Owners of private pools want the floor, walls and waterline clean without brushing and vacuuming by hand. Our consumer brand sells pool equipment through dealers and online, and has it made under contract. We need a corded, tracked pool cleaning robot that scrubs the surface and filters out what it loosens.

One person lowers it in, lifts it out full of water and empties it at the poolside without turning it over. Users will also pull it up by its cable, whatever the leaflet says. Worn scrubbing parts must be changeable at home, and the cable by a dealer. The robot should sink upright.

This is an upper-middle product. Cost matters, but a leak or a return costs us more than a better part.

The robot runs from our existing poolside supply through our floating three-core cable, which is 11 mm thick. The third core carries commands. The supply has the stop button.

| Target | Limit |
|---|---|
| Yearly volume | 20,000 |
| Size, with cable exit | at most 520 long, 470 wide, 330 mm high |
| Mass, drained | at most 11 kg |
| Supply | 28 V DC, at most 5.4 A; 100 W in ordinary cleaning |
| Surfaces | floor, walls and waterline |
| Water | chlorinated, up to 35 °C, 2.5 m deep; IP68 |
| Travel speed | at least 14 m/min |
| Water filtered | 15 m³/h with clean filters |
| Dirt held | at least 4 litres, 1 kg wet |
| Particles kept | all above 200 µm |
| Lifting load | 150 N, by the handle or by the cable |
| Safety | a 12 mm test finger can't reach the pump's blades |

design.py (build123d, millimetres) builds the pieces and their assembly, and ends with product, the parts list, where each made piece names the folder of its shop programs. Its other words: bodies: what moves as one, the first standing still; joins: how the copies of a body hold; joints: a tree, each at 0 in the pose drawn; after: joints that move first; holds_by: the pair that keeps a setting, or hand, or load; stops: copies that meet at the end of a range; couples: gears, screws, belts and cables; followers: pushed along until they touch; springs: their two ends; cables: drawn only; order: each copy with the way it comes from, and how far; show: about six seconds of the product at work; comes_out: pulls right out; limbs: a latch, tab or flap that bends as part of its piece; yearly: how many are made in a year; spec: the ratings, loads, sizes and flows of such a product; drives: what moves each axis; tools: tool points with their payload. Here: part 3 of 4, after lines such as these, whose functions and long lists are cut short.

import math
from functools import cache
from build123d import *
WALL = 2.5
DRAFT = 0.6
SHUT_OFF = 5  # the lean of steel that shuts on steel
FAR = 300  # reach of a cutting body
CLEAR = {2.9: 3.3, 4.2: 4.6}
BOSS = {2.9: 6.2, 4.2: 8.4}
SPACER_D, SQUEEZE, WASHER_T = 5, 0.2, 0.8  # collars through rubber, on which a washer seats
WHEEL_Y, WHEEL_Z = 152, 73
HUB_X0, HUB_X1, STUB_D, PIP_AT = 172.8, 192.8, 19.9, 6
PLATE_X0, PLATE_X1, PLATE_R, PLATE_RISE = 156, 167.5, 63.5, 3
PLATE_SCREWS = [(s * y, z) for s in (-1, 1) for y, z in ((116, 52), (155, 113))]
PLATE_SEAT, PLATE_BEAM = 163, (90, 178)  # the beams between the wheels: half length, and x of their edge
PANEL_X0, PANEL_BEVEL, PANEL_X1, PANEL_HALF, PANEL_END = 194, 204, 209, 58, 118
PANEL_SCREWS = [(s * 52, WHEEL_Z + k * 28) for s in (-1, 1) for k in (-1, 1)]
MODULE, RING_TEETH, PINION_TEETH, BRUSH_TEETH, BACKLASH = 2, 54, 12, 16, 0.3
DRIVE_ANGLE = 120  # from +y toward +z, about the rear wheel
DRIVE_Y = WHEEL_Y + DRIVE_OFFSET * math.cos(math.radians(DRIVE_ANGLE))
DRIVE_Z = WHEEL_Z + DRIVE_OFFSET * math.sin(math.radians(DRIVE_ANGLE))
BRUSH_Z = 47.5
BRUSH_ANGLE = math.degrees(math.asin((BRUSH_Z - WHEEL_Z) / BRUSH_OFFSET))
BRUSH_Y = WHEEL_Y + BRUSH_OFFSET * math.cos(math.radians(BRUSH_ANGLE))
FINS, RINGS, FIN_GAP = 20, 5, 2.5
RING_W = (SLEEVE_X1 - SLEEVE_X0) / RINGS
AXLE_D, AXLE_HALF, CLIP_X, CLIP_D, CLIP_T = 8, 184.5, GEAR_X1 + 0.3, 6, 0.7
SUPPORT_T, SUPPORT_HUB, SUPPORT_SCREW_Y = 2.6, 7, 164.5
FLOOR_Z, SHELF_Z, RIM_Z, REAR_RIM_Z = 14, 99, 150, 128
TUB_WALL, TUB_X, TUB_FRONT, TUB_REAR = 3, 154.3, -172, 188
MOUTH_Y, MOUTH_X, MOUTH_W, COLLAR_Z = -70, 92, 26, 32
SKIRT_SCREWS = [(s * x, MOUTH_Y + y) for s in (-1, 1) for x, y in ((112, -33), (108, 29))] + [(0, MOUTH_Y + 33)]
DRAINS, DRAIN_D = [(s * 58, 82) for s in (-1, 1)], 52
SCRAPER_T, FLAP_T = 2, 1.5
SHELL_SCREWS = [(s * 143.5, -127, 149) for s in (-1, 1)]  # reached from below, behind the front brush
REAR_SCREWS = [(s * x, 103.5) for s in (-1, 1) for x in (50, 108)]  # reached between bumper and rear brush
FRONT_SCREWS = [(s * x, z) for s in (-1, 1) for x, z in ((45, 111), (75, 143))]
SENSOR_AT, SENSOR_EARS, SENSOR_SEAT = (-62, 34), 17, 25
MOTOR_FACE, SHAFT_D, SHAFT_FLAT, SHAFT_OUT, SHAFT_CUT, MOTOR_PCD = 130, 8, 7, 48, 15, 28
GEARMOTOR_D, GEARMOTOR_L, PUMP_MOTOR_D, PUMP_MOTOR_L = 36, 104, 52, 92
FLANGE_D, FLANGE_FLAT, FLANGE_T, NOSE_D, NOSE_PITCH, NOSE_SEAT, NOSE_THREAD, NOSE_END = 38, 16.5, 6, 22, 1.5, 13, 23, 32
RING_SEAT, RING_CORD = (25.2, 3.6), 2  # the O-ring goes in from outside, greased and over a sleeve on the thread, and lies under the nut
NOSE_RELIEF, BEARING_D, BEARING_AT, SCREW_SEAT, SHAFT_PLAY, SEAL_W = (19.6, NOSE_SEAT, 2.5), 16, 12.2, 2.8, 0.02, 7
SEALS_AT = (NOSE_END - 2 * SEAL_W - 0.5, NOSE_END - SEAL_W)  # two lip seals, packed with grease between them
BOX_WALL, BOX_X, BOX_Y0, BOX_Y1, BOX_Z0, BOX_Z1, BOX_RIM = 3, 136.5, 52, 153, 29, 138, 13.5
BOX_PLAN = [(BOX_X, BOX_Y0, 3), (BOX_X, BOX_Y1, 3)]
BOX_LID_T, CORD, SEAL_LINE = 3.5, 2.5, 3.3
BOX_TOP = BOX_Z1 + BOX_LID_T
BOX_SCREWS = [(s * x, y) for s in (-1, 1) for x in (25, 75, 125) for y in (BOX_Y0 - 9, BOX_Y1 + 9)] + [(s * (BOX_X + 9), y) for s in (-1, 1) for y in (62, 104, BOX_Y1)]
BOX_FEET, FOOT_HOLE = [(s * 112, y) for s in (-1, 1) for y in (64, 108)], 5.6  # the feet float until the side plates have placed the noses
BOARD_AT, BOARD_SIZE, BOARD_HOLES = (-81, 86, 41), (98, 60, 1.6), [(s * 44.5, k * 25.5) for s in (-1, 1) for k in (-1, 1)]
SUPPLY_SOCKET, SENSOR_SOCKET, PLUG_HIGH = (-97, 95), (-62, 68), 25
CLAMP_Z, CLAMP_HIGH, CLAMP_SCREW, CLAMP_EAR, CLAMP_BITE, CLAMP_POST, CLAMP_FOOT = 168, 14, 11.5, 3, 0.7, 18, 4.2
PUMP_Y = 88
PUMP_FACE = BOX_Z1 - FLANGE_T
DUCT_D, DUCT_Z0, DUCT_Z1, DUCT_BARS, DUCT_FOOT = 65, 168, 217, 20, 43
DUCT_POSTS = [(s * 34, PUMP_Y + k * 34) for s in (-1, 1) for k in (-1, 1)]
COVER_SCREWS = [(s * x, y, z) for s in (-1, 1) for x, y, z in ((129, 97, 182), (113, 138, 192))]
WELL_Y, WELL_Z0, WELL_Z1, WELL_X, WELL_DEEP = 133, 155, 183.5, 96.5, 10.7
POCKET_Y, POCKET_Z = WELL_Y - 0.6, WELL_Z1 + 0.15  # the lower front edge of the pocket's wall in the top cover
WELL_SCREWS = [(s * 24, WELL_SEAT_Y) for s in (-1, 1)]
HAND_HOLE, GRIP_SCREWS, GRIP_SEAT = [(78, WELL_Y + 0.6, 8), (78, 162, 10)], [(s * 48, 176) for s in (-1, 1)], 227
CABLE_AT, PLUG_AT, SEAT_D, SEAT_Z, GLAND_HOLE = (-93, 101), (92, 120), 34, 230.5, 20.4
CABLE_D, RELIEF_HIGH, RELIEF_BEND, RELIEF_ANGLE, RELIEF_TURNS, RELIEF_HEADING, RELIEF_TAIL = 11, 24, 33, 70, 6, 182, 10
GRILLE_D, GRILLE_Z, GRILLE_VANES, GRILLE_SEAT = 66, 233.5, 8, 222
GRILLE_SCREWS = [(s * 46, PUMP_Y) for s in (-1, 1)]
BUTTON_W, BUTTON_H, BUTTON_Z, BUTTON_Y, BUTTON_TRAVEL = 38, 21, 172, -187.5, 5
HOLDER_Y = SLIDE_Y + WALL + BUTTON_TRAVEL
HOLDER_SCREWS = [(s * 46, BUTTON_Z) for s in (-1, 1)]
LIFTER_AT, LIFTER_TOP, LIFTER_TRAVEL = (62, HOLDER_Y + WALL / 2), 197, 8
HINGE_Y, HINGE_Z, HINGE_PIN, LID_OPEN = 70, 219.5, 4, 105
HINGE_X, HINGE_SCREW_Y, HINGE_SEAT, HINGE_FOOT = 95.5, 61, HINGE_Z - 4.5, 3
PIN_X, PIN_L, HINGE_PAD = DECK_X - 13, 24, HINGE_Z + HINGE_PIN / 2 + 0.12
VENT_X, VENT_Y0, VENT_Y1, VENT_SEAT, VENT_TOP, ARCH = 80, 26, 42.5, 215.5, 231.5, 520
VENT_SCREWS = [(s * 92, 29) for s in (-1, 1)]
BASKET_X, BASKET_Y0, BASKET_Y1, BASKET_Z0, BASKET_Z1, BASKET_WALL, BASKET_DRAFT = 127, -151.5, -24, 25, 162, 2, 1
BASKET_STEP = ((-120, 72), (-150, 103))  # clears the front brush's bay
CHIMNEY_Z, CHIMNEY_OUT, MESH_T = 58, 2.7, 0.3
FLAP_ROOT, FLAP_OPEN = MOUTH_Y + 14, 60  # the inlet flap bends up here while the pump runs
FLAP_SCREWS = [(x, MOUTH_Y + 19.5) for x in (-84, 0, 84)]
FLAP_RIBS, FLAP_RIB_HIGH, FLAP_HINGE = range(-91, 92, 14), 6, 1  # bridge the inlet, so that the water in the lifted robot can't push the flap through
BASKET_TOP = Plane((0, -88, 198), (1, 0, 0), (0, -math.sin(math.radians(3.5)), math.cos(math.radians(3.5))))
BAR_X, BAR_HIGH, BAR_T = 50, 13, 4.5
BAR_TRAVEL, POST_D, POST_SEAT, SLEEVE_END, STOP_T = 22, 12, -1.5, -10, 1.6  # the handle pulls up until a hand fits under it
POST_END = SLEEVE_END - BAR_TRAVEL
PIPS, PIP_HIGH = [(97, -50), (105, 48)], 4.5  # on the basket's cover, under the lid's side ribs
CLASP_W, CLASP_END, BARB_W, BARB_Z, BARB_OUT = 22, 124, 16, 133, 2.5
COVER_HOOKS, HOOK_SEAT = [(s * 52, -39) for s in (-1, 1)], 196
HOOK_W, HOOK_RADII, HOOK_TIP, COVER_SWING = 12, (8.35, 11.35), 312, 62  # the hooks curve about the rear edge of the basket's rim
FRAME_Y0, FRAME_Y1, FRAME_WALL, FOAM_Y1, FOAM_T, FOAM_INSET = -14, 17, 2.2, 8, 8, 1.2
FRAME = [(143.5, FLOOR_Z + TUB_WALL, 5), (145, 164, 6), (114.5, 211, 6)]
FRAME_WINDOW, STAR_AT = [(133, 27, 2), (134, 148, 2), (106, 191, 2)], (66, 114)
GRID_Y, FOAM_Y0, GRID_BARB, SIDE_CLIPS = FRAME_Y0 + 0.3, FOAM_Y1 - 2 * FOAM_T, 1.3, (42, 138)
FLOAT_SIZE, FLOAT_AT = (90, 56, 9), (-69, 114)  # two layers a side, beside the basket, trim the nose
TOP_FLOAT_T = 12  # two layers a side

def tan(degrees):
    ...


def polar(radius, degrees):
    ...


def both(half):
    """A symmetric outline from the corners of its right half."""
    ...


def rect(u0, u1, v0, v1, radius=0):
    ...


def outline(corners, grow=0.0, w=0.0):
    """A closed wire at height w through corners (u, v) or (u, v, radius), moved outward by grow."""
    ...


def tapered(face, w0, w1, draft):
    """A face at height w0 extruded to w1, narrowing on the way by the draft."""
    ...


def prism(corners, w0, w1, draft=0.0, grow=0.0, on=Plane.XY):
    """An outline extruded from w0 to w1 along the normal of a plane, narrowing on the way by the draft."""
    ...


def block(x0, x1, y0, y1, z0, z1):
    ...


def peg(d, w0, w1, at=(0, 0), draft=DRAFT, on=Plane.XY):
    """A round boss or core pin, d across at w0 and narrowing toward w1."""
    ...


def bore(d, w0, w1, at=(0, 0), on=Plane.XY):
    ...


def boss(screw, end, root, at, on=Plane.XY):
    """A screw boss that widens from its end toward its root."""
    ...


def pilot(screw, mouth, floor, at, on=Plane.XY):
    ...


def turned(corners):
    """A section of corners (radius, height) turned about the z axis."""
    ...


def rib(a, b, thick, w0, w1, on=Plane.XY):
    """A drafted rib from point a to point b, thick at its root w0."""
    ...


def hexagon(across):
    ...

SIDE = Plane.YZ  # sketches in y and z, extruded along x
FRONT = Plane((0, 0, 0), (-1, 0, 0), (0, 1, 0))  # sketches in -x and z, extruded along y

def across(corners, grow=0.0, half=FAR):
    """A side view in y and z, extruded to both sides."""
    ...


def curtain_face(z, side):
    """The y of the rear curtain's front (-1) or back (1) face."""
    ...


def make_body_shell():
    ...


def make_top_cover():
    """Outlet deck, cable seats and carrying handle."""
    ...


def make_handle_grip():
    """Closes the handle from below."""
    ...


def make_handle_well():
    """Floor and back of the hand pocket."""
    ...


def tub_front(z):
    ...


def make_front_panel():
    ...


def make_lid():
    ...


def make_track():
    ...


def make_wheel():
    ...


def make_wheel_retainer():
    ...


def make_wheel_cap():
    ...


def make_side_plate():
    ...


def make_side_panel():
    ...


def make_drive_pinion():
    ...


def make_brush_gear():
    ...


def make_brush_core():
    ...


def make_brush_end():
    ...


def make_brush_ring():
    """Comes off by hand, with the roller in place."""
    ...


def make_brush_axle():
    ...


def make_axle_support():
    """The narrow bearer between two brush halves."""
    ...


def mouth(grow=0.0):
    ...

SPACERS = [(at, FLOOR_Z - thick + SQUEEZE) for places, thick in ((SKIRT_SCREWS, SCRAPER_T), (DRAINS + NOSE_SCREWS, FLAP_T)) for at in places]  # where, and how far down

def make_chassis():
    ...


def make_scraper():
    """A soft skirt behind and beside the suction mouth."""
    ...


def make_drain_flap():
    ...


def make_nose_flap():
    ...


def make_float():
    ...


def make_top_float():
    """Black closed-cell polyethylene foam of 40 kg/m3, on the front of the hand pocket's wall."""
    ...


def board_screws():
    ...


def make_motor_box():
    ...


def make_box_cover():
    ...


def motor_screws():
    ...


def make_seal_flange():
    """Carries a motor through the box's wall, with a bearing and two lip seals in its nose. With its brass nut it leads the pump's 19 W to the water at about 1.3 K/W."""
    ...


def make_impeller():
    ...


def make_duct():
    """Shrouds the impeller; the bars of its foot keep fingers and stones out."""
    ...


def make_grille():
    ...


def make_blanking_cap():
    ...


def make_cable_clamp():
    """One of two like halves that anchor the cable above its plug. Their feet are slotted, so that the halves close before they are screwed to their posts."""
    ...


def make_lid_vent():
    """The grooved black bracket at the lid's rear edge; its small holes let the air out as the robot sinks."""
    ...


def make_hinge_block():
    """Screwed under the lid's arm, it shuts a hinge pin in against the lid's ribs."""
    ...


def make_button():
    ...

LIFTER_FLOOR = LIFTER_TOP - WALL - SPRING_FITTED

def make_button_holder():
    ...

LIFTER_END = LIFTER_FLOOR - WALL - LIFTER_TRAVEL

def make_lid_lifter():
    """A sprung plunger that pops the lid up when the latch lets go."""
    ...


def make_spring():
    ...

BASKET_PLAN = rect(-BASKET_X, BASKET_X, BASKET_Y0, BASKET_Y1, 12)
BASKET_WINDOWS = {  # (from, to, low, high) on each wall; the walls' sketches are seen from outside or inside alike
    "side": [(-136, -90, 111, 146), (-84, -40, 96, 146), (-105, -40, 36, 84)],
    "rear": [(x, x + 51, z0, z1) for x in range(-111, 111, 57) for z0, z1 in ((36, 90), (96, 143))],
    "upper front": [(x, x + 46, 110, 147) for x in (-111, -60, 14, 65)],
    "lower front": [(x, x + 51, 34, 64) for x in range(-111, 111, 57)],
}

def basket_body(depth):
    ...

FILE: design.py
def basket_wall(name, depth, side=1):
    """The plane of a wall, depth inside its outer face: z out of the basket, and y the height."""
    lean = math.radians(BASKET_DRAFT)
    (x, y), reach, height = {"side": ((side, 0), BASKET_X, BASKET_Z1), "rear": ((0, 1), BASKET_Y1, BASKET_Z1), "upper front": ((0, -1), -BASKET_Y0, BASKET_Z1),
                             "lower front": ((0, -1), -BASKET_STEP[0][0], BASKET_STEP[0][1])}[name]
    foot = reach - depth - height * math.tan(lean)
    return Plane((x * foot, y * foot, 0), (-y, x, 0), (x * math.cos(lean), y * math.cos(lean), -math.sin(lean)))


def basket_windows(name, side=1):
    """The windows of one wall; each runs straight out, as its slide does."""
    wall = basket_wall(name, 0, side)
    level = Plane(wall.origin, wall.x_dir, (wall.z_dir.X, wall.z_dir.Y, 0))
    panes = [rect(*sorted((side * a, side * b)), low, high, 3) for a, b, low, high in BASKET_WINDOWS[name]]
    panes += [rect(x - HOOK_W / 2 - 0.5, x + HOOK_W / 2 + 0.5, BASKET_Z1 - HOOK_RADII[1] - 0.4, BASKET_Z1 - HOOK_RADII[0] + 0.3, 0.5) for x, _ in COVER_HOOKS] if name == "rear" else []
    return [prism(pane, -4, 8, -DRAFT, on=level) for pane in panes]


FLAP_SEAT = CHIMNEY_Z + FLAP_T - SQUEEZE
BASKET_WALLS = [("side", 1), ("side", -1), ("rear", 1), ("upper front", 1), ("lower front", 1)]


def mesh_place(name, side=1):
    """Each cloth is moulded in, flush with the inside of its wall."""
    return basket_wall(name, BASKET_WALL).location if side > 0 else basket_wall(name, BASKET_WALL - MESH_T, side).location * Rot(0, 180, 0)


def basket_meshes(proud=0.0):
    return [mesh_place(name, side) * prism(MESH[name], -proud * (side > 0), MESH_T + proud * (side < 0)) for name, side in BASKET_WALLS]


def make_basket():
    floor = BASKET_Z0 + BASKET_WALL
    with BuildPart() as basket:
        add(basket_body(0))
        add(basket_body(BASKET_WALL), mode=Mode.SUBTRACT)
        add([prism(mouth(CHIMNEY_OUT), BASKET_Z0, CHIMNEY_Z, 1, BASKET_WALL + 0.4)] + [boss(2.9, CHIMNEY_Z, floor, at) for at in FLAP_SCREWS])  # the inlet stands above the dirt
        add([peg(SPACER_D, CHIMNEY_Z, FLAP_SEAT, at) for at in FLAP_SCREWS])
        add(across([(BASKET_Y0 + 1.5, BARB_Z), (BASKET_Y0 - BARB_OUT, BARB_Z), (BASKET_Y0 - BARB_OUT, BARB_Z + 1.2), (BASKET_Y0 + 1.5, BARB_Z + 10)], half=BARB_W / 2))  # barb for the cover's clasp
        add([rib((x, CLASP_END - 8), (x, BASKET_Z1 - 5.5), 1.8, BASKET_Y0 + 1.5, BASKET_Y0 - 4, FRONT) for x in (-CLASP_W / 2 - 1.6, CLASP_W / 2 + 1.6)])  # guard the clasp, and stiffen the wall
        add([prism(mouth(CHIMNEY_OUT), BASKET_Z0, CHIMNEY_Z, 1)] + [pilot(2.9, FLAP_SEAT, CHIMNEY_Z - 12, at) for at in FLAP_SCREWS], mode=Mode.SUBTRACT)
        add([peg(4, BASKET_Z0, CHIMNEY_Z - 14, at) for at in FLAP_SCREWS], mode=Mode.SUBTRACT)
        add([window for name, side in BASKET_WALLS for window in basket_windows(name, side)] + basket_meshes(0.1), mode=Mode.SUBTRACT)
    return basket.part


def sheet(corners, thick, holes=(), grow=0.0):
    """A flat cut piece with round holes (u, v, d)."""
    with BuildPart() as cut:
        extrude(Face(outline(corners, grow)), amount=thick, dir=(0, 0, 1))
        for u, v, d in holes:
            with Locations((u, v)):
                Cylinder(d / 2, 3 * thick, mode=Mode.SUBTRACT)
    return cut.part


MESH = {"side": [(-139, 107), (-109, 84), (-108, 33), (-37, 33), (-36, 149), (-139, 149)], "rear": rect(-114.5, 114.5, 31, 147.5), "upper front": rect(-114.5, 114.5, 106, 152),
        "lower front": rect(-114.5, 114.5, 30, 68), "top": [(-97, -48), (97, -48), (103, 40), (-103, 40)]}
TOP_MESH_HOLES = [(s * BAR_X, 0, POST_D + 8) for s in (-1, 1)]
FLAP_EDGE = MOUTH_Y - 19


def make_side_mesh():
    return sheet(MESH["side"], MESH_T)


def make_rear_mesh():
    return sheet(MESH["rear"], MESH_T)


def make_upper_mesh():
    return sheet(MESH["upper front"], MESH_T)


def make_lower_mesh():
    return sheet(MESH["lower front"], MESH_T)


def make_top_mesh():
    return sheet(MESH["top"], MESH_T, TOP_MESH_HOLES)


def make_inlet_flap():
    end = FLAP_ROOT - 2
    side = [(FLAP_EDGE, 0), (end, 0), (end, FLAP_T + 1), (end - 7, FLAP_T + FLAP_RIB_HIGH, 3), (FLAP_EDGE + 8, FLAP_T + FLAP_RIB_HIGH, 3), (FLAP_EDGE + 1, FLAP_T + 1)]
    with BuildPart() as flap:
        add(prism(rect(-MOUTH_X - 6, MOUTH_X + 6, FLAP_EDGE, MOUTH_Y + 27, 6), 0, FLAP_T))
        with Locations(*[(x, 0) for x in FLAP_RIBS]):
            add(across(side, half=1.25))
        add([block(-FAR, FAR, end, FLAP_ROOT + 1, FLAP_HINGE, FLAP_T)] + [bore(SPACER_D, 0, FLAP_T, at) for at in FLAP_SCREWS], mode=Mode.SUBTRACT)
    return flap.part


def basket_roof(depth):
    foot = outline(rect(-BASKET_X + 2.4, BASKET_X - 2.4, BASKET_Y0 + 2.4, BASKET_Y1 - 2.4, 9), -depth * 1.1, BASKET_Z1 - 1)
    top = outline([(-103, -55, 6), (103, -55, 6), (111, 56, 6), (-111, 56, 6)], -depth * 0.75, -depth).moved(BASKET_TOP.location)
    return Solid.make_loft([foot, top], ruled=True)


def catch_window():
    return prism(rect(-BARB_W / 2 - 0.5, BARB_W / 2 + 0.5, BARB_Z - 0.15, BARB_Z + 10), BASKET_Y0 + 1, BASKET_Y0 - 9, -DRAFT, on=FRONT)


def rear_of_skirt():
    """The cover's skirt ends short of the rear corners, so that it can swing on its hooks."""
    return prism(rect(-FAR, FAR, BASKET_Y1 - 13, 0), BASKET_Z1, 100, -SHUT_OFF)


BAR_PLACE = Pos(BASKET_TOP.origin)
TOP_MESH_PLACE = BASKET_TOP.location * Pos(0, 0, -BASKET_WALL)


def top_places(points):
    return [tuple(BASKET_TOP.from_local_coords((u, v, 0))) for u, v in points]


def make_basket_cover():
    panes = [(u, u + 42, -44, -13) for u in (-93, -45, 3, 51)] + [(u, u + 38, 12, 36) for u in (-99, -41, 3, 61)]
    clasp = [(BASKET_Y0 + u, z) for u, z in ((-0.15, BASKET_Z1), (-2.2, BASKET_Z1), (-2.6, CLASP_END + 5), (-4, CLASP_END), (-2.6, CLASP_END), (-0.5, CLASP_END + 5))]
    posts = [BAR_PLACE * Pos(s * BAR_X, 0) for s in (-1, 1)]
    with BuildPart() as cover:
        add([basket_roof(0) - block(-FAR, FAR, -FAR, FAR, 0, BASKET_Z1), prism(BASKET_PLAN, BASKET_Z1 - 5, BASKET_Z1 + 2, 1, 2.3)])
        add([peg(4.2, z + PIP_HIGH, z - 1, (x, y), -3) for x, y, z in top_places([(s * u, v) for s in (-1, 1) for u, v in PIPS])])
        add([basket_roof(BASKET_WALL), prism(BASKET_PLAN, BASKET_Z1, BASKET_Z1 - 5, -1, 0.15), rear_of_skirt()], mode=Mode.SUBTRACT)
        add((across(clasp) & prism(rect(-CLASP_W / 2, CLASP_W / 2, -170, -140), BASKET_Z1 - 4, CLASP_END, DRAFT)) - catch_window())
        add(prism(BASKET_PLAN, BASKET_Z1, BASKET_Z1 - 6, 6, -BASKET_WALL - 0.25) - prism(BASKET_PLAN, BASKET_Z1, BASKET_Z1 - 6, -1, -BASKET_WALL - 2.4))  # with the skirt, this lip holds the basket's rim both ways
        add([peg(9.6, HOOK_SEAT, 200.4, at, -2) for at in COVER_HOOKS])
        with Locations(*posts):  # sleeves for the handle's posts
            add([peg(POST_D + 7.2, -1, POST_SEAT - BASKET_WALL, draft=2), peg(POST_D + 4.6, -1, SLEEVE_END)])
            add([peg(POST_D + 3.4, POST_SEAT, 2, draft=-2), peg(POST_D + 0.2, SLEEVE_END, 0, draft=-DRAFT)], mode=Mode.SUBTRACT)
        add([prism(rect(u0, u1, v0 + BASKET_TOP.origin.Y, v1 + BASKET_TOP.origin.Y, 3), 190, 205) for u0, u1, v0, v1 in panes], mode=Mode.SUBTRACT)
        add([peg(6.4, HOOK_SEAT + 2, 205, at, -2) for at in COVER_HOOKS] + [bore(CLEAR[2.9], 190, 205, at) for at in COVER_HOOKS], mode=Mode.SUBTRACT)
        add(TOP_MESH_PLACE * Pos(0, 0, -0.1) * sheet(MESH["top"], MESH_T + 0.1, TOP_MESH_HOLES), mode=Mode.SUBTRACT)
    return cover.part


def make_basket_handle():
    """Its posts slide in the cover: it lies low under the lid, and rises when it is pulled."""
    under = BAR_HIGH - BAR_T
    with BuildPart() as handle:
        add(prism(rect(-BAR_X - 8, BAR_X + 8, -7, 7, 6.5), under, BAR_HIGH, 2))
        fillet(handle.edges().group_by(Axis.Z)[-1], 1.2)
        add(prism(rect(-BAR_X + 7, BAR_X - 7, -4.8, 4.8, 3), under, BAR_HIGH - 2.2, 2), mode=Mode.SUBTRACT)
        with Locations((BAR_X, 0), (-BAR_X, 0)):
            add(peg(POST_D, under, POST_END, draft=0.52))
            add(pilot(6.3, POST_END, BAR_HIGH - 2.2, (0, 0)), mode=Mode.SUBTRACT)
        add([rib((s * (BAR_X + 4), 0), (s * (BAR_X + POST_D / 2 + 1.4), 0), 2.4, under, POST_SEAT) for s in (-1, 1)])  # it rests on these
    return handle.part


def hook_hole():
    return pilot(2.9, HOOK_SEAT + 3, HOOK_SEAT - 10, (0, COVER_HOOKS[0][1]))


def make_cover_hook():
    """Passes a slot in the basket's rear wall and rises behind it; it comes out only when the cover is swung open."""
    y, top = COVER_HOOKS[0][1], HOOK_SEAT - 8
    inner, outer = ([(BASKET_Y1 + u, BASKET_Z1 + v) for u, v in (polar(r, angle) for angle in (180, 245, HOOK_TIP))] for r in HOOK_RADII)
    with BuildSketch() as side:
        with BuildLine():
            ThreePointArc(*inner)
            Line(inner[2], outer[2])
            ThreePointArc(*outer)
            Polyline(outer[0], (outer[0][0], top), (inner[0][0], top), inner[0])
        make_face()
    with BuildPart() as hook:
        add([SIDE.location * tapered(side.face(), 0, s * HOOK_W / 2, DRAFT) for s in (-1, 1)])
        add(across([(outer[0][0] + 1, BASKET_Z1 - 4), (outer[0][0] + 1, HOOK_SEAT - 1), (y, HOOK_SEAT - 1), (y - 2, HOOK_SEAT - 11)], half=1.5))
        add(bore(BOSS[2.9], HOOK_SEAT - 11, HOOK_SEAT, (0, y)))
        add(hook_hole(), mode=Mode.SUBTRACT)
    return hook.part


def star(thick, w0, w1):
    """The bars that hold the foam: two stars on a cross."""
    z0, z1, (hub, middle) = FRAME[0][1] + 1, FRAME[2][1] - 1, STAR_AT
    bars = [((-145, middle), (145, middle))] + [((x, z0), (x, z1)) for x in (-hub, 0, hub)]
    bars += [((s * hub, middle), (s * x, z)) for s in (-1, 1) for x, z in ((0, z0), (0, z1), (141, z0), (129, 188))]
    return [rib(a, b, thick, w0, w1, FRONT) & frame_window(w0, w1, 0, 1.2) for a, b in bars]


def frame_window(w0, w1, draft, grow):
    return prism(both(FRAME_WINDOW), w0, w1, draft, grow, FRONT)


def lattice(face, foam):
    """Bars of T section in the window, flat at the face. Their webs, and a seat round the window, bear the foam against the pump's suction."""
    root = face + math.copysign(FRAME_WALL, foam - face)
    with BuildPart() as bars:
        add(star(4.4, root, face) + star(FRAME_WALL, root, foam))
        add(frame_window(root, foam, DRAFT, 2.4) - frame_window(root, foam, -DRAFT, 0.2))
        for at in ((s * STAR_AT[0], STAR_AT[1]) for s in (-1, 1)):
            add(peg(9, root, foam, at, on=FRONT))
            add(peg(5, foam, root, at, on=FRONT), mode=Mode.SUBTRACT)
    return bars.part


def frame_side(z):
    (x0, z0, _), (x1, z1, _) = FRAME[:2]
    return x0 + (x1 - x0) * (z - z0) / (z1 - z0)


# The places of the grid's clips on the frame's outline; the z of each points outward.
END_CLIPS = [Pos(s * STAR_AT[0], 0, z) * Rot(0, turn, 0) for s in (-1, 1) for z, turn in ((FRAME[0][1], 180), (FRAME[2][1], 0))]
LUG_CLIPS = [Pos(s * frame_side(z), 0, z) * Rot(0, 90 * s, 0) for s in (-1, 1) for z in SIDE_CLIPS]


def make_foam_frame():
    with BuildPart() as frame:
        add(prism(both(FRAME), FRAME_Y0, FRAME_Y1, DRAFT, on=FRONT))
        add([prism(both(FRAME), FRAME_Y0, FRAME_Y1 - FRAME_WALL, DRAFT, -FRAME_WALL, FRONT), frame_window(FRAME_Y1 - FRAME_WALL, FRAME_Y1, 0, 0)], mode=Mode.SUBTRACT)
        add([lattice(FRAME_Y1, FOAM_Y1), frame_tab()])
        with Locations(*LUG_CLIPS):  # lugs guard the side clips, and let the frame in one way round only
            add(block(-13, 13, FRAME_Y0, FRAME_Y0 + 11, -1, 3) - block(-11, 11, FRAME_Y0 + 1.8, FRAME_Y0 + 9, 0.1, 3))
        with Locations(*END_CLIPS, *LUG_CLIPS):
            add(clip_slot(4), mode=Mode.SUBTRACT)
    return frame.part


def frame_tab():
    """The finger tab that draws the frame out."""
    top = FRAME[2][1]
    return prism(both([(14, top - 1.5), (14, top + 6, 2)]), FRAME_Y0, FRAME_Y0 + 20, DRAFT, on=FRONT) - prism(both([(11.8, top - 0.1), (11.8, top + 3.8, 1)]), FRAME_Y0, FRAME_Y0 + 20, DRAFT, on=FRONT)


def clip_slot(reach):
    return block(-7.5, 7.5, GRID_Y + FRAME_WALL - 0.1, FOAM_Y0 + 0.4, -FRAME_WALL - 0.25, reach)


def make_foam_grid():
    root, edge, tip = GRID_Y + FRAME_WALL, -FRAME_WALL - 0.25, GRID_BARB - FRAME_WALL
    with BuildPart() as grid:
        add([prism(both(FRAME), root, GRID_Y, grow=edge, on=FRONT), prism(both(FRAME), root, FOAM_Y0, DRAFT, edge, FRONT) - prism(both(FRAME), root, FOAM_Y0, -DRAFT, edge - 2, FRONT)])
        add(frame_window(root, GRID_Y, 0, 0), mode=Mode.SUBTRACT)
        add(lattice(GRID_Y, FOAM_Y0))
        with Locations(*END_CLIPS, *LUG_CLIPS):
            add(across([(root, edge - 1), (root, tip), (root + 0.6, tip), (FOAM_Y0, edge - 0.2), (FOAM_Y0, edge - 1)], half=7))
    return grid.part


def make_filter_foam():
    return sheet(both(FRAME), FOAM_T, grow=-FOAM_INSET)


def make_control_board():
    return sheet(rect(-BOARD_SIZE[0] / 2, BOARD_SIZE[0] / 2, -BOARD_SIZE[1] / 2, BOARD_SIZE[1] / 2, 2), BOARD_SIZE[2], [(*at, 3.2) for at in BOARD_HOLES])


# ======== Bought parts
def make_screw(d, length, head, high, thread_forming=True):
    """A pan head screw with a cross recess."""
    tip = [(0.4, -length), (d / 2, 0.8 * d - length)] if thread_forming else [(0.38 * d, -length), (d / 2, 0.12 * d - length)]
    with BuildPart() as screw:
        add(turned([(0, -length), *tip, (d / 2, 0), (head / 2, 0), (head / 2, high * 0.55), (head * 0.33, high), (0, high)]))
        with Locations((0, 0, high)):
            Box(head * 0.5, d * 0.2, high, mode=Mode.SUBTRACT)
            Box(d * 0.2, head * 0.5, high, mode=Mode.SUBTRACT)
    return screw.part


def make_cap_screw(d=3, length=8):
    with BuildPart() as screw:
        add(turned([(0, -length), (1.15, -length), (d / 2, 0.36 - length), (d / 2, 0), (2.75, 0), (2.75, d - 0.3), (2.5, d), (0, d)]))
        add(prism(hexagon(2.5), d, 1.35), mode=Mode.SUBTRACT)
    return screw.part


def make_ring(inside, outside, high):
    return turned(rect(inside / 2, outside / 2, 0, high))


def make_bush(inside, outside, length, flange, thick):
    """A flanged plastic bush: the flange stands on z = 0 and the body points to -z."""
    r = inside / 2 + 0.04  # E10 once it is pressed in
    return turned([(r + 0.3, thick), (flange / 2, thick), (flange / 2, 0), (outside / 2, 0), (outside / 2, thick - length + 0.8), (outside / 2 - 0.4, thick - length), (r, thick - length), (r, thick - 0.3)])


def make_e_clip():
    with BuildPart() as clip:
        add(make_ring(CLIP_D, 12, CLIP_T))
        add(prism([(0, -2.6), (2, -2.6), (7, -4.4), (7, 4.4), (2, 2.6), (0, 2.6)], 0, CLIP_T), mode=Mode.SUBTRACT)
    return clip.part


def make_hinge_pin():
    """Grooved over the half that sits in the top cover."""
    r = HINGE_PIN / 2
    with BuildPart() as pin:
        add(turned([(0, 0), (r - 0.3, 0), (r, 0.3), (r, PIN_L - 0.3), (r - 0.3, PIN_L), (0, PIN_L)]))
        with PolarLocations(0, 3):
            add(prism([(r - 0.35, 0), (r + 0.2, -0.35), (r + 0.2, 0.35)], 0, PIN_L / 2), mode=Mode.SUBTRACT)
    return pin.part


def make_motor(d, length, gearbox):
    """A motor's case; its face is on z = 0."""
    step = [(d / 2, -gearbox), (d / 2 - 0.4, -gearbox), (d / 2 - 0.4, -gearbox - 1), (d / 2 - 0.1, -gearbox - 1)]
    with BuildPart() as motor:
        add(turned([(0, -7), (4.1, -7), (4.1, 2.5), (11, 2.5), (11, 0), (d / 2 - 0.4, 0), (d / 2, -0.4), *step, (d / 2 - 0.1, 14 - length), (d * 0.45, 14 - length), (d * 0.45, -length), (0, -length)]))
        add([bore(3, 0, -7, at) for at in motor_screws()], mode=Mode.SUBTRACT)
        add(block(-7.5, 7.5, -d / 2, -d * 0.4, 3 - length, 9 - length))  # keyed socket for its leads
    return motor.part


def make_motor_shaft():
    """Its flat ends in a ramp, over which the lip seals slide."""
    r, flat, step = (SHAFT_D - SHAFT_PLAY) / 2, SHAFT_FLAT - SHAFT_D / 2, SHAFT_OUT - SHAFT_CUT
    with BuildPart() as shaft:
        add(turned([(0, -7), (r, -7), (r, SHAFT_OUT - 1), (r - 0.4, SHAFT_OUT), (2, SHAFT_OUT), (2, SHAFT_OUT - 11), (0, SHAFT_OUT - 11)]))
        add(prism([(flat, SHAFT_OUT), (flat, step), (flat + 2, step - 3.5), (flat + 2, SHAFT_OUT)], -9, 9, on=Plane.XZ), mode=Mode.SUBTRACT)
    return shaft.part


def make_lip_seal():
    """8 x 16 x 7, with the open side toward the water."""
    return turned([(4.8, 0), (7.7, 0), (8, 0.6), (8, 6.4), (7.7, SEAL_W), (7, SEAL_W), (7, 2), (5.9, 2), (5.9, 6.4), (5, 6.6), (3.95, 5), (4.9, 2)])


def make_nut(thread, across_flats, high):
    with BuildPart() as nut:
        add(prism(hexagon(across_flats), 0, high))
        add(turned([(thread / 2, 0), (across_flats / 2, 0), (across_flats * 0.6, across_flats * 0.05), (across_flats * 0.6, high - across_flats * 0.05), (across_flats / 2, high), (thread / 2, high)]), mode=Mode.INTERSECT)
    return nut.part


def make_gland(thread, cable, across_flats, high, tail):
    """A nylon cable gland with its sealing ring and dome nut; the thread points to -z."""
    r = across_flats / 2
    with BuildPart() as gland:
        add(turned([(cable / 2, -tail), (thread / 2 - 0.7, -tail), (thread / 2, 0.7 - tail), (thread / 2, 0), (r, 0), (r, 1), (r - 1.5, 1), (r - 1.5, high * 0.6), (r - 0.3, high * 0.6), (r - 0.3, high, r * 0.35), (cable / 2, high)]))
        add([make_nut(thread - 2, across_flats, high * 0.18).translate((0, 0, 1)), make_nut(thread - 2, across_flats, high * 0.42).translate((0, 0, high * 0.26))])
    return gland.part


def relief_axis(t):
    """A place on the bent axis of the strain relief, from 0 at its nut to 1 at its tip."""
    angle = math.radians(RELIEF_ANGLE * t)
    return Rot(0, 0, RELIEF_HEADING) * Pos(RELIEF_BEND * (1 - math.cos(angle)), 0, RELIEF_HIGH + RELIEF_BEND * math.sin(angle)) * Rot(0, RELIEF_ANGLE * t, 0)


def make_strain_relief():
    """An M20 gland with a spiral tail."""
    count = 12 * RELIEF_TURNS
    coil = Edge.make_spline([(relief_axis(t := 0.88 * k / count) * Pos(*polar(9.3 - 1.7 * t, 30 * k), 1.2 * t - 1.2)).position for k in range(count + 1)])
    with BuildPart() as relief:
        add(make_gland(20, CABLE_D + 0.2, 24, RELIEF_HIGH, RELIEF_TAIL))
        add(Solid.sweep(Face(Wire.make_circle(2, Plane(coil @ 0, z_dir=coil % 0))), coil))
        add(relief_axis(0.85) * make_ring(CABLE_D + 1, 18, 8))
    return relief.part


def make_socket(thread, flange, tail, coupling):
    """A sealed panel socket with a keyed insert; its fixing thread points to -z."""
    with BuildPart() as socket:
        add(turned([(0, -tail), (thread / 2 - 0.7, -tail), (thread / 2, 0.7 - tail), (thread / 2, 0), (flange / 2, 0), (flange / 2, 3), (coupling / 2, 3), (coupling / 2, 10), (coupling * 0.34, 10), (coupling * 0.34, 3), (0, 3)]))
        add(block(coupling * 0.26, coupling * 0.4, -0.6, 0.6, 3, 10))
    return socket.part


def make_plug(coupling, outside, cable):
    """Moulded on its cable; the coupling ring screws onto the socket."""
    r = outside / 2
    with BuildPart() as plug:
        add(turned([(0, 3), (coupling * 0.33, 3), (coupling * 0.33, 10.5), (coupling / 2, 10.5), (coupling / 2, 4), (r, 4), (r, 14), (r - 0.8, 14), (cable / 2 + 1.2, PLUG_HIGH), (0, PLUG_HIGH)]))
        add(block(coupling * 0.25, coupling * 0.4, -0.7, 0.7, 3, 10.5), mode=Mode.SUBTRACT)
    return plug.part


def make_o_ring():
    return Solid.make_torus((NOSE_D + RING_SEAT[0]) / 4, RING_CORD / 2)


def make_box_seal():
    path = outline(both(BOX_PLAN), SEAL_LINE, BOX_Z1 - 1)
    return Solid.sweep(Face(Wire.make_circle(CORD / 2, Plane(path @ 0, z_dir=path % 0))), path)


def make_sensor():
    """A potted infrared module that looks down through the floor."""
    with BuildPart() as sensor:
        add([prism(rect(-SENSOR_EARS - 4, SENSOR_EARS + 4, -5, 5, 4), SENSOR_SEAT, SENSOR_SEAT + 2), prism(rect(-11, 11, -7, 7, 2), FLOOR_Z + TUB_WALL + 0.5, SENSOR_SEAT + 7), bore(10, FLOOR_Z, SENSOR_SEAT)])
        add([bore(CLEAR[2.9], SENSOR_SEAT, SENSOR_SEAT + 2, (s * SENSOR_EARS, 0)) for s in (-1, 1)], mode=Mode.SUBTRACT)
    return sensor.part


# ======== Places
UP, DOWN, AFT, AHEAD = (0, 0, 1), (0, 0, -1), (0, 1, 0), (0, -1, 0)
SIDES, ENDS = {"left": -1, "right": 1}, {"front": -1, "rear": 1}  # as seen from the button's end
CORNERS = [(s, k) for s in SIDES.values() for k in ENDS.values()]


def toward(point, way):
    """A place whose z points along way."""
    return Plane(point, z_dir=way).location


def abeam(s, y=0.0, z=0.0, turn=0.0):
    """The place of a piece of the running gear on side s."""
    return Pos(0, y, z) * Rot(0, 0, 90 - 90 * s) * SIDE.location * Rot(0, 0, turn)


def in_mesh(teeth, angle, s):
    """How a gear at that angle inside a ring gear is turned so that its teeth fall into the gaps; s is -1 for the mirror image."""
    return s * angle * (1 - RING_TEETH / teeth)


WHEEL_SEATS = [abeam(s, k * WHEEL_Y, WHEEL_Z) for s, k in CORNERS]
WHEEL_PHASE = 7 * 360 / RING_TEETH  # a track has an odd number of teeth, so one of its wheels leads by six and a half cogs
WHEELS = [seat * Rot(0, 0, WHEEL_PHASE if s * k < 0 else 0) for seat, (s, k) in zip(WHEEL_SEATS, CORNERS)]
BRUSH_SEATS = [abeam(s, k * BRUSH_Y, BRUSH_Z) for s, k in CORNERS]
BRUSHES = [seat * Rot(0, 0, in_mesh(BRUSH_TEETH, BRUSH_ANGLE, s * k) + 2 * 360 / BRUSH_TEETH) for seat, (s, k) in zip(BRUSH_SEATS, CORNERS)]
PINIONS = [abeam(s, DRIVE_Y, DRIVE_Z, in_mesh(PINION_TEETH, DRIVE_ANGLE, s)) for s in SIDES.values()]

FLANGES = [abeam(s, DRIVE_Y, DRIVE_Z, 180) * Pos(0, 0, MOTOR_FACE) for s in SIDES.values()] + [Pos(0, PUMP_Y, PUMP_FACE)]
MOTORS = [place * Rot(0, 0, turn) for place, turn in zip(FLANGES, (-90, 90, 90))]  # the gearmotors' sockets face ahead, the pump's to the right
SHAFTS = [place * Pos(0, 0, MOTOR_FACE) for place in PINIONS] + FLANGES[2:]
FLOAT_X = TUB_X - TUB_WALL - (RIM_Z + TUB_WALL - FLOAT_AT[1]) * tan(DRAFT)
POCKET_WALL = Pos(0, POCKET_Y, POCKET_Z) * Rot(90 + DRAFT, 0, 0)  # its z points ahead
TOP_FLOATS = [POCKET_WALL * Pos(0, 0, (k + 0.5) * TOP_FLOAT_T) * Rot(0, 90 - 90 * s, 0) * Pos(0, 0, -TOP_FLOAT_T / 2) for s in SIDES.values() for k in (0, 1)]
GLAND_NUT = 6
FOOT_DRAFT = CLAMP_POST * tan(DRAFT)
CLAMPS = [Pos(*SUPPLY_SOCKET, CLAMP_Z - FOOT_DRAFT) * Rot(0, 0, turn) for turn in (90, -90)]

SCREWED = {  # what each set of screws holds: their size and places
    "side panel": ("ST4.2x13", [toward((s * (PANEL_X0 - WALL), y, z), (-s, 0, 0)) for s in SIDES.values() for y, z in PANEL_SCREWS]),
    "side plate": ("ST4.2x13", [toward((s * (PLATE_SEAT + WALL), y, z), (s, 0, 0)) for s in SIDES.values() for y, z in PLATE_SCREWS]),
    "wheel": ("ST4.2x13", [place * Pos(0, 0, HUB_X1 + 3.1) for place in WHEEL_SEATS]),
    "shell": ("ST4.2x13", [toward((x, y, z - TUB_WALL), DOWN) for x, y, z in SHELL_SCREWS]),
    "shell rear": ("ST4.2x13", [toward((x, curtain_face(z, 1), z), AFT) for x, z in REAR_SCREWS]),
    "top cover": ("ST4.2x13", [toward((x, y, z - WALL), DOWN) for x, y, z in COVER_SCREWS]),
    "motor unit": ("ST4.2x13", [toward((*at, FLOOR_Z), DOWN) for at in BOX_FEET]),
    "duct": ("ST4.2x13", [Pos(*at, DUCT_Z0 + WALL) for at in DUCT_POSTS]),
    "axle support": ("ST4.2x13", [Pos(0, k * SUPPORT_SCREW_Y, SHELF_Z + TUB_WALL) for k in ENDS.values()]),
    "front panel": ("ST4.2x13", [toward((x, tub_front(z - TUB_WALL - 2) + TUB_WALL, z), AFT) for x, z in FRONT_SCREWS]),
    "clamp foot": ("ST4.2x13", [place * Pos(CLAMP_POST, 0, CLAMP_FOOT - FOOT_DRAFT) for place in CLAMPS]),
    "box cover": ("ST2.9x13", [Pos(*at, BOX_TOP) for at in BOX_SCREWS]),
    "cable clamp": ("ST2.9x13", [place * toward((CLAMP_EAR, -CLAMP_SCREW, CLAMP_HIGH / 2), (1, 0, 0)) for place in CLAMPS]),
    "handle grip": ("ST2.9x9.5", [toward((*at, GRIP_SEAT), DOWN) for at in GRIP_SCREWS]),
    "button holder": ("ST2.9x13", [toward((x, HOLDER_Y + WALL, z), AFT) for x, z in HOLDER_SCREWS]),
    "board": ("ST2.9x9.5", [Pos(*at, BOARD_AT[2] + BOARD_SIZE[2]) for at in board_screws()]),
    "scraper": ("ST2.9x9.5", [toward((*at, low - WASHER_T), DOWN) for at, low in SPACERS if at in SKIRT_SCREWS]),
    "drain flap": ("ST2.9x9.5", [toward((*at, low - WASHER_T), DOWN) for at, low in SPACERS if at not in SKIRT_SCREWS]),
    "sensor": ("ST2.9x9.5", [Pos(SENSOR_AT[0] + s * SENSOR_EARS, SENSOR_AT[1], SENSOR_SEAT + 2) for s in (-1, 1)]),
    "grille": ("ST2.9x9.5", [toward((*at, GRILLE_SEAT - 2.2), DOWN) for at in GRILLE_SCREWS]),
    "handle well": ("ST2.9x9.5", [Pos(*at, WELL_Z0) for at in WELL_SCREWS]),
    "lid vent": ("ST2.9x9.5", [toward((*at, VENT_SEAT - 2.2), DOWN) for at in VENT_SCREWS]),
    "hinge block": ("ST2.9x9.5", [toward((s * HINGE_X, HINGE_SCREW_Y, HINGE_SEAT - HINGE_FOOT), DOWN) for s in (-1, 1)]),
    "lid lifter": ("ST2.9x9.5", [toward((*LIFTER_AT, LIFTER_END - 0.5), DOWN)]),
    "inlet flap": ("ST2.9x9.5", [Pos(*at, FLAP_SEAT + WASHER_T) for at in FLAP_SCREWS]),
    "basket handle": ("ST6.3x16", [BAR_PLACE * toward((s * BAR_X, 0, POST_END - STOP_T), DOWN) for s in (-1, 1)]),
    "cover hook": ("ST2.9x9.5", [Pos(*at, HOOK_SEAT + 2) for at in COVER_HOOKS]),
}
WASHERS = [place * Pos(0, 0, -WASHER_T) for use in ("scraper", "drain flap", "inlet flap") for place in SCREWED[use][1]]


def screw_places(size):
    return [place for kind, places in SCREWED.values() if kind == size for place in places]


def screws(use):
    """The names of the copies in one set of screws."""
    size, places = SCREWED[use]
    before = sum(len(p) for kind, p in list(SCREWED.values())[:list(SCREWED).index(use)] if kind == size)
    return [f"Screw {size}-{before + k + 1}" for k in range(len(places))]


if __name__ == "__main__":
    track, wheel, wheel_cap, retainer, side_plate, side_panel = make_track(), make_wheel(), make_wheel_cap(), make_wheel_retainer(), make_side_plate(), make_side_panel()
    pinion, brush_gear, core, brush_end, brush_ring = make_drive_pinion(), make_brush_gear(), make_brush_core(), make_brush_end(), make_brush_ring()
    axle, support, flange, shaft, spring, cable_clamp = make_brush_axle(), make_axle_support(), make_seal_flange(), make_motor_shaft(), make_spring(), make_cable_clamp()
    drain_flap, float_block, top_float, hinge_block, cover_hook, side_mesh, foam = make_drain_flap(), make_float(), make_top_float(), make_hinge_block(), make_cover_hook(), make_side_mesh(), make_filter_foam()
    wheel_bush, gear_bush, core_bush = make_bush(20, 23, 21.5, 30, 1.5), make_bush(16, 18, 12, 24, 1), make_bush(8, 10, 10, 15, 1)
    gearmotor, lip_seal, o_ring, e_clip, hinge_pin = make_motor(GEARMOTOR_D, GEARMOTOR_L, 33), make_lip_seal(), make_o_ring(), make_e_clip(), make_hinge_pin()
    outer_ring, inner_ring, flange_nut, gland_nut = make_ring(10.8, BEARING_D, 5), make_ring(SHAFT_D, 10.6, 5), make_nut(NOSE_D, 30, 7), make_nut(20, 24, GLAND_NUT)
    st42x13, st29x13, st29x9 = make_screw(4.2, 13, 8, 3.5), make_screw(2.9, 13, 5.5, 2.4), make_screw(2.9, 9.5, 5.5, 2.4)
    st63x16, m4x10, m3x8 = make_screw(6.3, 16, 12, 5.2), make_screw(4, 10, 8, 3.1, False), make_cap_screw()
    large_washer, stop_washer = make_ring(3.2, 9, WASHER_T), make_ring(6.4, 18, STOP_T)
    assembly = Compound(children=[
        Location() * make_chassis(),  # Chassis-1
        Location() * make_body_shell(),  # Body shell-1
        Location() * make_top_cover(),  # Top cover-1
        Location() * make_handle_grip(),  # Handle grip-1
        Location() * make_handle_well(),  # Handle well-1
        Location() * make_front_panel(),  # Front panel-1
        Location() * make_lid(),  # Lid-1
        Location() * make_lid_vent(),  # Lid vent-1
        *[Pos(s * HINGE_X, 0, 0) * hinge_block for s in (-1, 1)],  # Hinge block
        *[abeam(s, HINGE_Y, HINGE_Z) * Pos(0, 0, PIN_X) * hinge_pin for s in (-1, 1)],  # Hinge pin
        Location() * make_button(),  # Button-1
        Location() * make_button_holder(),  # Button holder-1
        Pos(*LIFTER_AT) * make_lid_lifter(),  # Lid lifter-1
        Pos(*LIFTER_AT, LIFTER_END - 0.5) * make_ring(3.2, 7, 0.5),  # Washer-1
        toward((0, HOLDER_Y, BUTTON_Z), AHEAD) * spring,  # Spring-1
        Pos(*LIFTER_AT, LIFTER_FLOOR) * spring,  # Spring-2
        Pos(0, PUMP_Y) * make_grille(),  # Grille-1
        Pos(*PLUG_AT) * make_blanking_cap(),  # Blanking cap-1
        Pos(*CABLE_AT, SEAT_Z) * make_strain_relief(),  # Strain relief-1
        *[place * cable_clamp for place in CLAMPS],  # Cable clamp
        Pos(*SUPPLY_SOCKET, BOX_TOP) * make_socket(20, 26, 10, 16),  # Supply socket-1
        Pos(*SUPPLY_SOCKET, BOX_TOP) * make_plug(16, 18, CABLE_D),  # Supply plug-1
        Pos(*CABLE_AT, SEAT_Z - 3 - GLAND_NUT) * gland_nut,  # Gland nut M20-1
        Pos(*SUPPLY_SOCKET, BOX_Z1 - GLAND_NUT) * gland_nut,  # Gland nut M20-2
        Pos(*SENSOR_SOCKET, BOX_TOP) * make_socket(12, 17, 9, 8),  # Sensor socket-1
        Pos(*SENSOR_SOCKET, BOX_TOP) * make_plug(8, 10.5, 4),  # Sensor plug-1
        Pos(*SENSOR_SOCKET, BOX_Z1 - 5) * make_nut(12, 17, 5),  # Gland nut M12-1
        *[abeam(s, 0, WHEEL_Z) * side_plate for s in (-1, 1)],  # Side plate
        *[abeam(s, 0, WHEEL_Z) * side_panel for s in (-1, 1)],  # Side panel
        *[abeam(s, 0, WHEEL_Z) * track for s in (-1, 1)],  # Track
        *[place * wheel for place in WHEELS],  # Wheel
        *[place * wheel_cap for place in WHEELS],  # Wheel cap
        *[place * retainer for place in WHEEL_SEATS],  # Wheel retainer
        *[place * toward((0, 0, HUB_X0), DOWN) * wheel_bush for place in WHEELS],  # Wheel bush
        *[place * pinion for place in PINIONS],  # Drive pinion
        *[place * core for place in BRUSHES],  # Brush core
        *[place * Pos(0, 0, k * RING_W) * brush_ring for place in BRUSHES for k in range(RINGS)],  # Brush ring
        *[place * brush_end for place in BRUSHES],  # Brush end
        *[place * brush_gear for place in BRUSHES],  # Brush gear
        *[place * toward((0, 0, SUPPORT_HUB + 1.3), DOWN) * core_bush for place in BRUSHES],  # Core bush
        *[place * toward((0, 0, PLATE_X0), DOWN) * gear_bush for place in BRUSH_SEATS],  # Gear bush
        *[place * Pos(0, 0, CLIP_X + 0.025) * Rot(0, 0, 90) * e_clip for place in BRUSH_SEATS],  # E-clip
        *[abeam(1, k * BRUSH_Y, BRUSH_Z) * axle for k in ENDS.values()],  # Brush axle
        *[abeam(k) * support for k in ENDS.values()],  # Axle support
        Location() * make_scraper(),  # Scraper-1
        *[Pos(*at, FLOOR_Z - FLAP_T) * drain_flap for at in DRAINS],  # Drain flap
        Pos(0, 0, FLOOR_Z - FLAP_T) * make_nose_flap(),  # Nose flap-1
        *[abeam(s, *FLOAT_AT) * Pos(0, 0, FLOAT_X) * Rot(180 + DRAFT, 0, 0) * Pos(0, 0, k * FLOAT_SIZE[2]) * float_block for s in (-1, 1) for k in (0, 1)],  # Float
        *[place * top_float for place in TOP_FLOATS],  # Top float
        Pos(*SENSOR_AT) * make_sensor(),  # Infrared sensor-1
        Location() * make_motor_box(),  # Motor box-1
        Location() * make_box_seal(),  # Box seal-1
        Location() * make_box_cover(),  # Box cover-1
        Pos(*BOARD_AT) * make_control_board(),  # Control board-1
        *[place * gearmotor for place in MOTORS[:2]],  # Gearmotor
        *[place * shaft for place in SHAFTS[:2]],  # Gearmotor shaft
        MOTORS[2] * make_motor(PUMP_MOTOR_D, PUMP_MOTOR_L, 10),  # Pump motor-1
        SHAFTS[2] * shaft,  # Pump shaft-1
        *[place * flange for place in FLANGES],  # Seal flange
        *[place * Pos(0, 0, BEARING_AT) * outer_ring for place in FLANGES],  # Bearing outer ring
        *[place * Pos(0, 0, BEARING_AT) * inner_ring for place in FLANGES],  # Bearing inner ring
        *[place * Pos(0, 0, at) * lip_seal for place in FLANGES for at in SEALS_AT],  # Lip seal
        *[place * Pos(0, 0, NOSE_SEAT - RING_SEAT[1] + RING_CORD / 2) * o_ring for place in FLANGES],  # O-ring
        *[place * Pos(0, 0, NOSE_SEAT) * flange_nut for place in FLANGES],  # Flange nut
        *[place * Pos(*at, SCREW_SEAT) * m3x8 for place in FLANGES for at in motor_screws()],  # Motor screw
        *[place * Pos(0, 0, SHAFT_OUT + WALL) * m4x10 for place in SHAFTS],  # Shaft screw
        Pos(0, PUMP_Y) * make_impeller(),  # Impeller-1
        Pos(0, PUMP_Y) * make_duct(),  # Duct-1
        Location() * make_basket(),  # Basket-1
        Pos(0, 0, CHIMNEY_Z) * make_inlet_flap(),  # Inlet flap-1
        mesh_place("side") * side_mesh,  # Side mesh-1
        mesh_place("side", -1) * side_mesh,  # Side mesh-2
        mesh_place("rear") * make_rear_mesh(),  # Rear mesh-1
        mesh_place("upper front") * make_upper_mesh(),  # Upper mesh-1
        mesh_place("lower front") * make_lower_mesh(),  # Lower mesh-1
        Location() * make_basket_cover(),  # Basket cover-1
        TOP_MESH_PLACE * make_top_mesh(),  # Top mesh-1
        BAR_PLACE * make_basket_handle(),  # Basket handle-1
        *[place * Pos(0, 0, -STOP_T) * stop_washer for place in SCREWED["basket handle"][1]],  # Stop washer
        *[Pos(x, 0, 0) * cover_hook for x, _ in COVER_HOOKS],  # Cover hook
        Location() * make_foam_frame(),  # Foam frame-1
        Location() * make_foam_grid(),  # Foam grid-1
        *[FRONT.location * Pos(0, 0, FOAM_Y1 - k * FOAM_T) * foam for k in (1, 2)],  # Filter foam
        *[place * large_washer for place in WASHERS],  # Large washer
        *[place * st42x13 for place in screw_places("ST4.2x13")],  # Screw ST4.2x13
        *[place * st29x13 for place in screw_places("ST2.9x13")],  # Screw ST2.9x13
        *[place * st29x9 for place in screw_places("ST2.9x9.5")],  # Screw ST2.9x9.5
        *[place * st63x16 for place in screw_places("ST6.3x16")],  # Screw ST6.3x16
    ])


# ======== The product
def made(material, finish, **more):
    return {"material": material, "finish": finish, **more}


def bought(name, material, finish, grams=None, **more):
    return {"bought": name, "material": material, "finish": finish, **({"grams": grams} if grams else {}), **more}


def thread(male, d, pitch, z0, z1, at=(0, 0)):
    return {"male": male, "d": d, "pitch": pitch, "from": [*at, z0], "to": [*at, z1]}


def each(name, *numbers):
    return [f"{name}-{n}" for n in numbers]


def put(copies, way=None, travel=40, **more):
    return {"put": [copies] if isinstance(copies, str) else copies, **({"from": way, "travel": travel} if way else {}), **more}


def group(name, *steps):
    return {"group": name, "steps": list(steps)}


NAVY, BLACK, GREY, PALE, WHITE, STEEL = "#1a2150 plastic", "#121214 plastic", "#838188 plastic", "#c4c4c4 plastic", "#eceaf2 plastic", "stainless steel"
GEARMOTOR = "planetary gear motor 36 mm, 24 V, 200 rpm, 0.9 N m, encoder, with a stainless shaft 8 x 48 to order"
PUMP_MOTOR = "brushed DC motor 52 mm, 24 V 70 W, 2800 rpm, 0.18 N m, thermal protector, with a stainless shaft 8 x 48 to order"
MOTOR_THREADS, SHAFT_THREAD = [thread(False, 3, 0.5, 0, -7, at) for at in motor_screws()], [thread(False, 4, 0.7, SHAFT_OUT, SHAFT_OUT - 11)]
A4 = "stainless steel 316"

MADE = {
    "Chassis": made("ABS", BLACK), "Body shell": made("ASA", NAVY), "Top cover": made("ASA", NAVY), "Handle grip": made("ASA", NAVY), "Handle well": made("ABS", BLACK),
    "Front panel": made("ASA", BLACK), "Lid": made("PC", "#0c1452 translucent plastic"), "Lid vent": made("ABS", BLACK), "Hinge block": made("acetal (POM)", BLACK),
    "Button": made("acetal (POM)", WHITE), "Button holder": made("ABS", BLACK), "Lid lifter": made("acetal (POM)", WHITE), "Spring": made("stainless steel 304", STEEL),
    "Grille": made("ASA", PALE), "Blanking cap": made("PP", PALE), "Side plate": made("PP-GF30", "#2b2b2e plastic"), "Side panel": made("ASA", GREY),
    "Track": made("TPU", "black rubber"),  # polyether, 92 Shore A
    "Wheel": made("PBT-GF30", "#38383c plastic"), "Wheel cap": made("ASA", GREY), "Wheel retainer": made("acetal (POM)", "#38383c plastic"),
    "Drive pinion": made("acetal (POM)", WHITE), "Brush core": made("PP", WHITE), "Brush end": made("PP", WHITE), "Brush gear": made("acetal (POM)", WHITE),
    "Brush ring": made("TPE", "black rubber"),
    "Brush axle": made(A4, STEEL), "Axle support": made("acetal (POM)", BLACK), "Scraper": made("TPE", "black rubber"), "Drain flap": made("silicone", "black rubber"),
    "Nose flap": made("silicone", "black rubber"), "Float": made("foam", "white foam"), "Top float": made("foam", "black foam"),
    "Motor box": made("PC-ABS", BLACK), "Box cover": made("PC-ABS", BLACK), "Control board": made("FR4", "green"), "Cable clamp": made("PBT-GF30", BLACK),
    "Seal flange": made("brass C360", "brass", threads=[thread(True, NOSE_D, NOSE_PITCH, NOSE_THREAD, sum(NOSE_RELIEF[1:]))]),  # CW602N, which pool water doesn't dezincify
    "Impeller": made("PP-GF30", "#e6dcb8 plastic"), "Duct": made("ABS", PALE), "Basket": made("PP", WHITE), "Inlet flap": made("silicone", "white rubber"),
    **{f"{place} mesh": made("fabric", "#cfcdd6 fabric") for place in ("Side", "Rear", "Upper", "Lower", "Top")},  # woven polyester, 180 micron
    "Basket cover": made("PP", WHITE), "Basket handle": made("PP", WHITE), "Cover hook": made("acetal (POM)", WHITE), "Foam frame": made("PP", WHITE), "Foam grid": made("PP", WHITE), "Filter foam": made("foam", "black foam"),
}
BOUGHT = {
    "Gearmotor": bought(GEARMOTOR, "steel and zinc", "steel", 379, threads=MOTOR_THREADS), "Gearmotor shaft": bought(GEARMOTOR, A4, STEEL, 19, threads=SHAFT_THREAD),
    "Pump motor": bought(PUMP_MOTOR, "zinc steel", "blackened steel", 850, threads=MOTOR_THREADS), "Pump shaft": bought(PUMP_MOTOR, A4, STEEL, 19, threads=SHAFT_THREAD),
    "Bearing outer ring": bought("BEARING 688", "stainless steel 420", STEEL), "Bearing inner ring": bought("BEARING 688", "stainless steel 420", STEEL),
    "Lip seal": bought("rotary shaft seal 8 x 16 x 7, nbr, stainless spring", "rubber NBR", "black rubber", 2), "O-ring": bought("ORING 21.5x2", "rubber NBR", "black rubber"),
    "Box seal": bought("O-ring 240 x 2.5, nbr", "rubber NBR", "black rubber", 4.5),
    "Flange nut": bought("locknut M22 x 1.5, 30 across flats, brass", "brass", "brass", 23, threads=[thread(False, NOSE_D, NOSE_PITCH, 0, 7)]),
    "Strain relief": bought("spiral cable gland M20 x 1.5, cable 7 to 13 mm, nylon", "PA6", BLACK, 18, threads=[thread(True, 20, 1.5, 0, -RELIEF_TAIL)]),
    "Supply socket": bought("sealed M16 panel receptacle, 3 poles, 10 A, IP68, M20 x 1.5 fixing, with sealing ring and 300 mm lead", "PBT-GF30", BLACK, 16, threads=[thread(True, 20, 1.5, 0, -10), thread(True, 16, 0.75, 10, 3)]),
    "Supply plug": bought("sealed M16 cable end, 3 poles, 10 A, IP68, moulded on the floating cable", "PBT-GF30", BLACK, 9, threads=[thread(False, 16, 0.75, 4, 10.5)]),
    "Sensor socket": bought("sealed M8 panel receptacle, 3 poles, IP68, M12 x 1.5 fixing, with sealing ring and 250 mm lead", "PBT-GF30", BLACK, 5, threads=[thread(True, 12, 1.5, 0, -9), thread(True, 8, 1, 10, 3)]),
    "Sensor plug": bought("sealed M8 cable end, 3 poles, IP68, moulded on the sensor's lead", "PBT-GF30", BLACK, 3, threads=[thread(False, 8, 1, 4, 10.5)]),
    "Gland nut M20": bought("locknut M20 x 1.5, nylon", "PA6", BLACK, 2, threads=[thread(False, 20, 1.5, 0, GLAND_NUT)]),
    "Gland nut M12": bought("locknut M12 x 1.5, nylon", "PA6", BLACK, 1, threads=[thread(False, 12, 1.5, 0, 5)]),
    "Infrared sensor": bought("infrared reflex sensor 3.3 V, potted, IP68, with lead", "PC", BLACK, 9),
    "Wheel bush": bought("flanged plain bush 20 x 23 x 21.5, flange 30, acetal", "acetal (POM)", "dark grey plastic", 3.8),
    "Gear bush": bought("flanged plain bush 16 x 18 x 12, flange 24, polyethylene", "HDPE", "dark grey plastic", 0.9),  # its journal is acetal
    "Core bush": bought("flanged plain bush 8 x 10 x 10, flange 15, acetal", "acetal (POM)", "dark grey plastic", 0.5),
    "E-clip": bought("DIN6799 6", A4, STEEL), "Hinge pin": bought("grooved pin 4 x 24, half length, ISO 8741, stainless", A4, STEEL), "Washer": bought("ISO7089 M3", A4, STEEL),
    "Large washer": bought("large or penny washer ISO7093 M3, 9 x 0.8, stainless", A4, STEEL), "Stop washer": bought("large or penny washer ISO7093 M6, 18 x 1.6, stainless", A4, STEEL),
    "Motor screw": bought("ISO4762 M3x8", A4, STEEL), "Shaft screw": bought("ISO7045 M4x10", A4, STEEL),  # both with a threadlocking patch
    **{f"Screw ST{size}": bought(f"TAPPING {size}", A4, STEEL) for size in ("4.2x13", "2.9x13", "2.9x9.5", "6.3x16")},
}

PLACED = [(n + 1, f"{side} {end}", s, k) for n, (side, s, end, k) in enumerate((*a, *b) for a in SIDES.items() for b in ENDS.items())]  # wheels and brush halves
DRIVEN = [(n + 1, side, s) for n, (side, s) in enumerate(SIDES.items())]
BASKET = ["Basket-1", "Inlet flap-1", "Side mesh-1", "Side mesh-2", "Rear mesh-1", "Upper mesh-1", "Lower mesh-1", "Basket cover-1", "Top mesh-1", "Cover hook-1", "Cover hook-2"]
FLOOR_WASHERS, INLET_WASHERS = each("Large washer", *range(1, len(SPACERS) + 1)), each("Large washer", *range(len(SPACERS) + 1, len(WASHERS) + 1))
ACROSS = [1, 0, 0]


def wheel_joint(name):
    return name.replace("rear", "track") if "rear" in name else f"{name} wheel"


def brush_rings(n):
    return each("Brush ring", *range(RINGS * (n - 1) + 1, RINGS * n + 1))


def motor_set(n, case, shaft, out):
    """A motor with its seal flange, built aside: the bearing goes in first, and the shaft slides into it."""
    back = [-v for v in out]
    return group(f"motor {n}", put(f"Seal flange-{n}"), put([f"Bearing outer ring-{n}", f"Bearing inner ring-{n}"], out, 30), put([case, shaft], back, 55),
                 put(each("Motor screw", *range(4 * n - 3, 4 * n + 1)), out, 50), *(put(seal, out, 40) for seal in each("Lip seal", 2 * n - 1, 2 * n)))
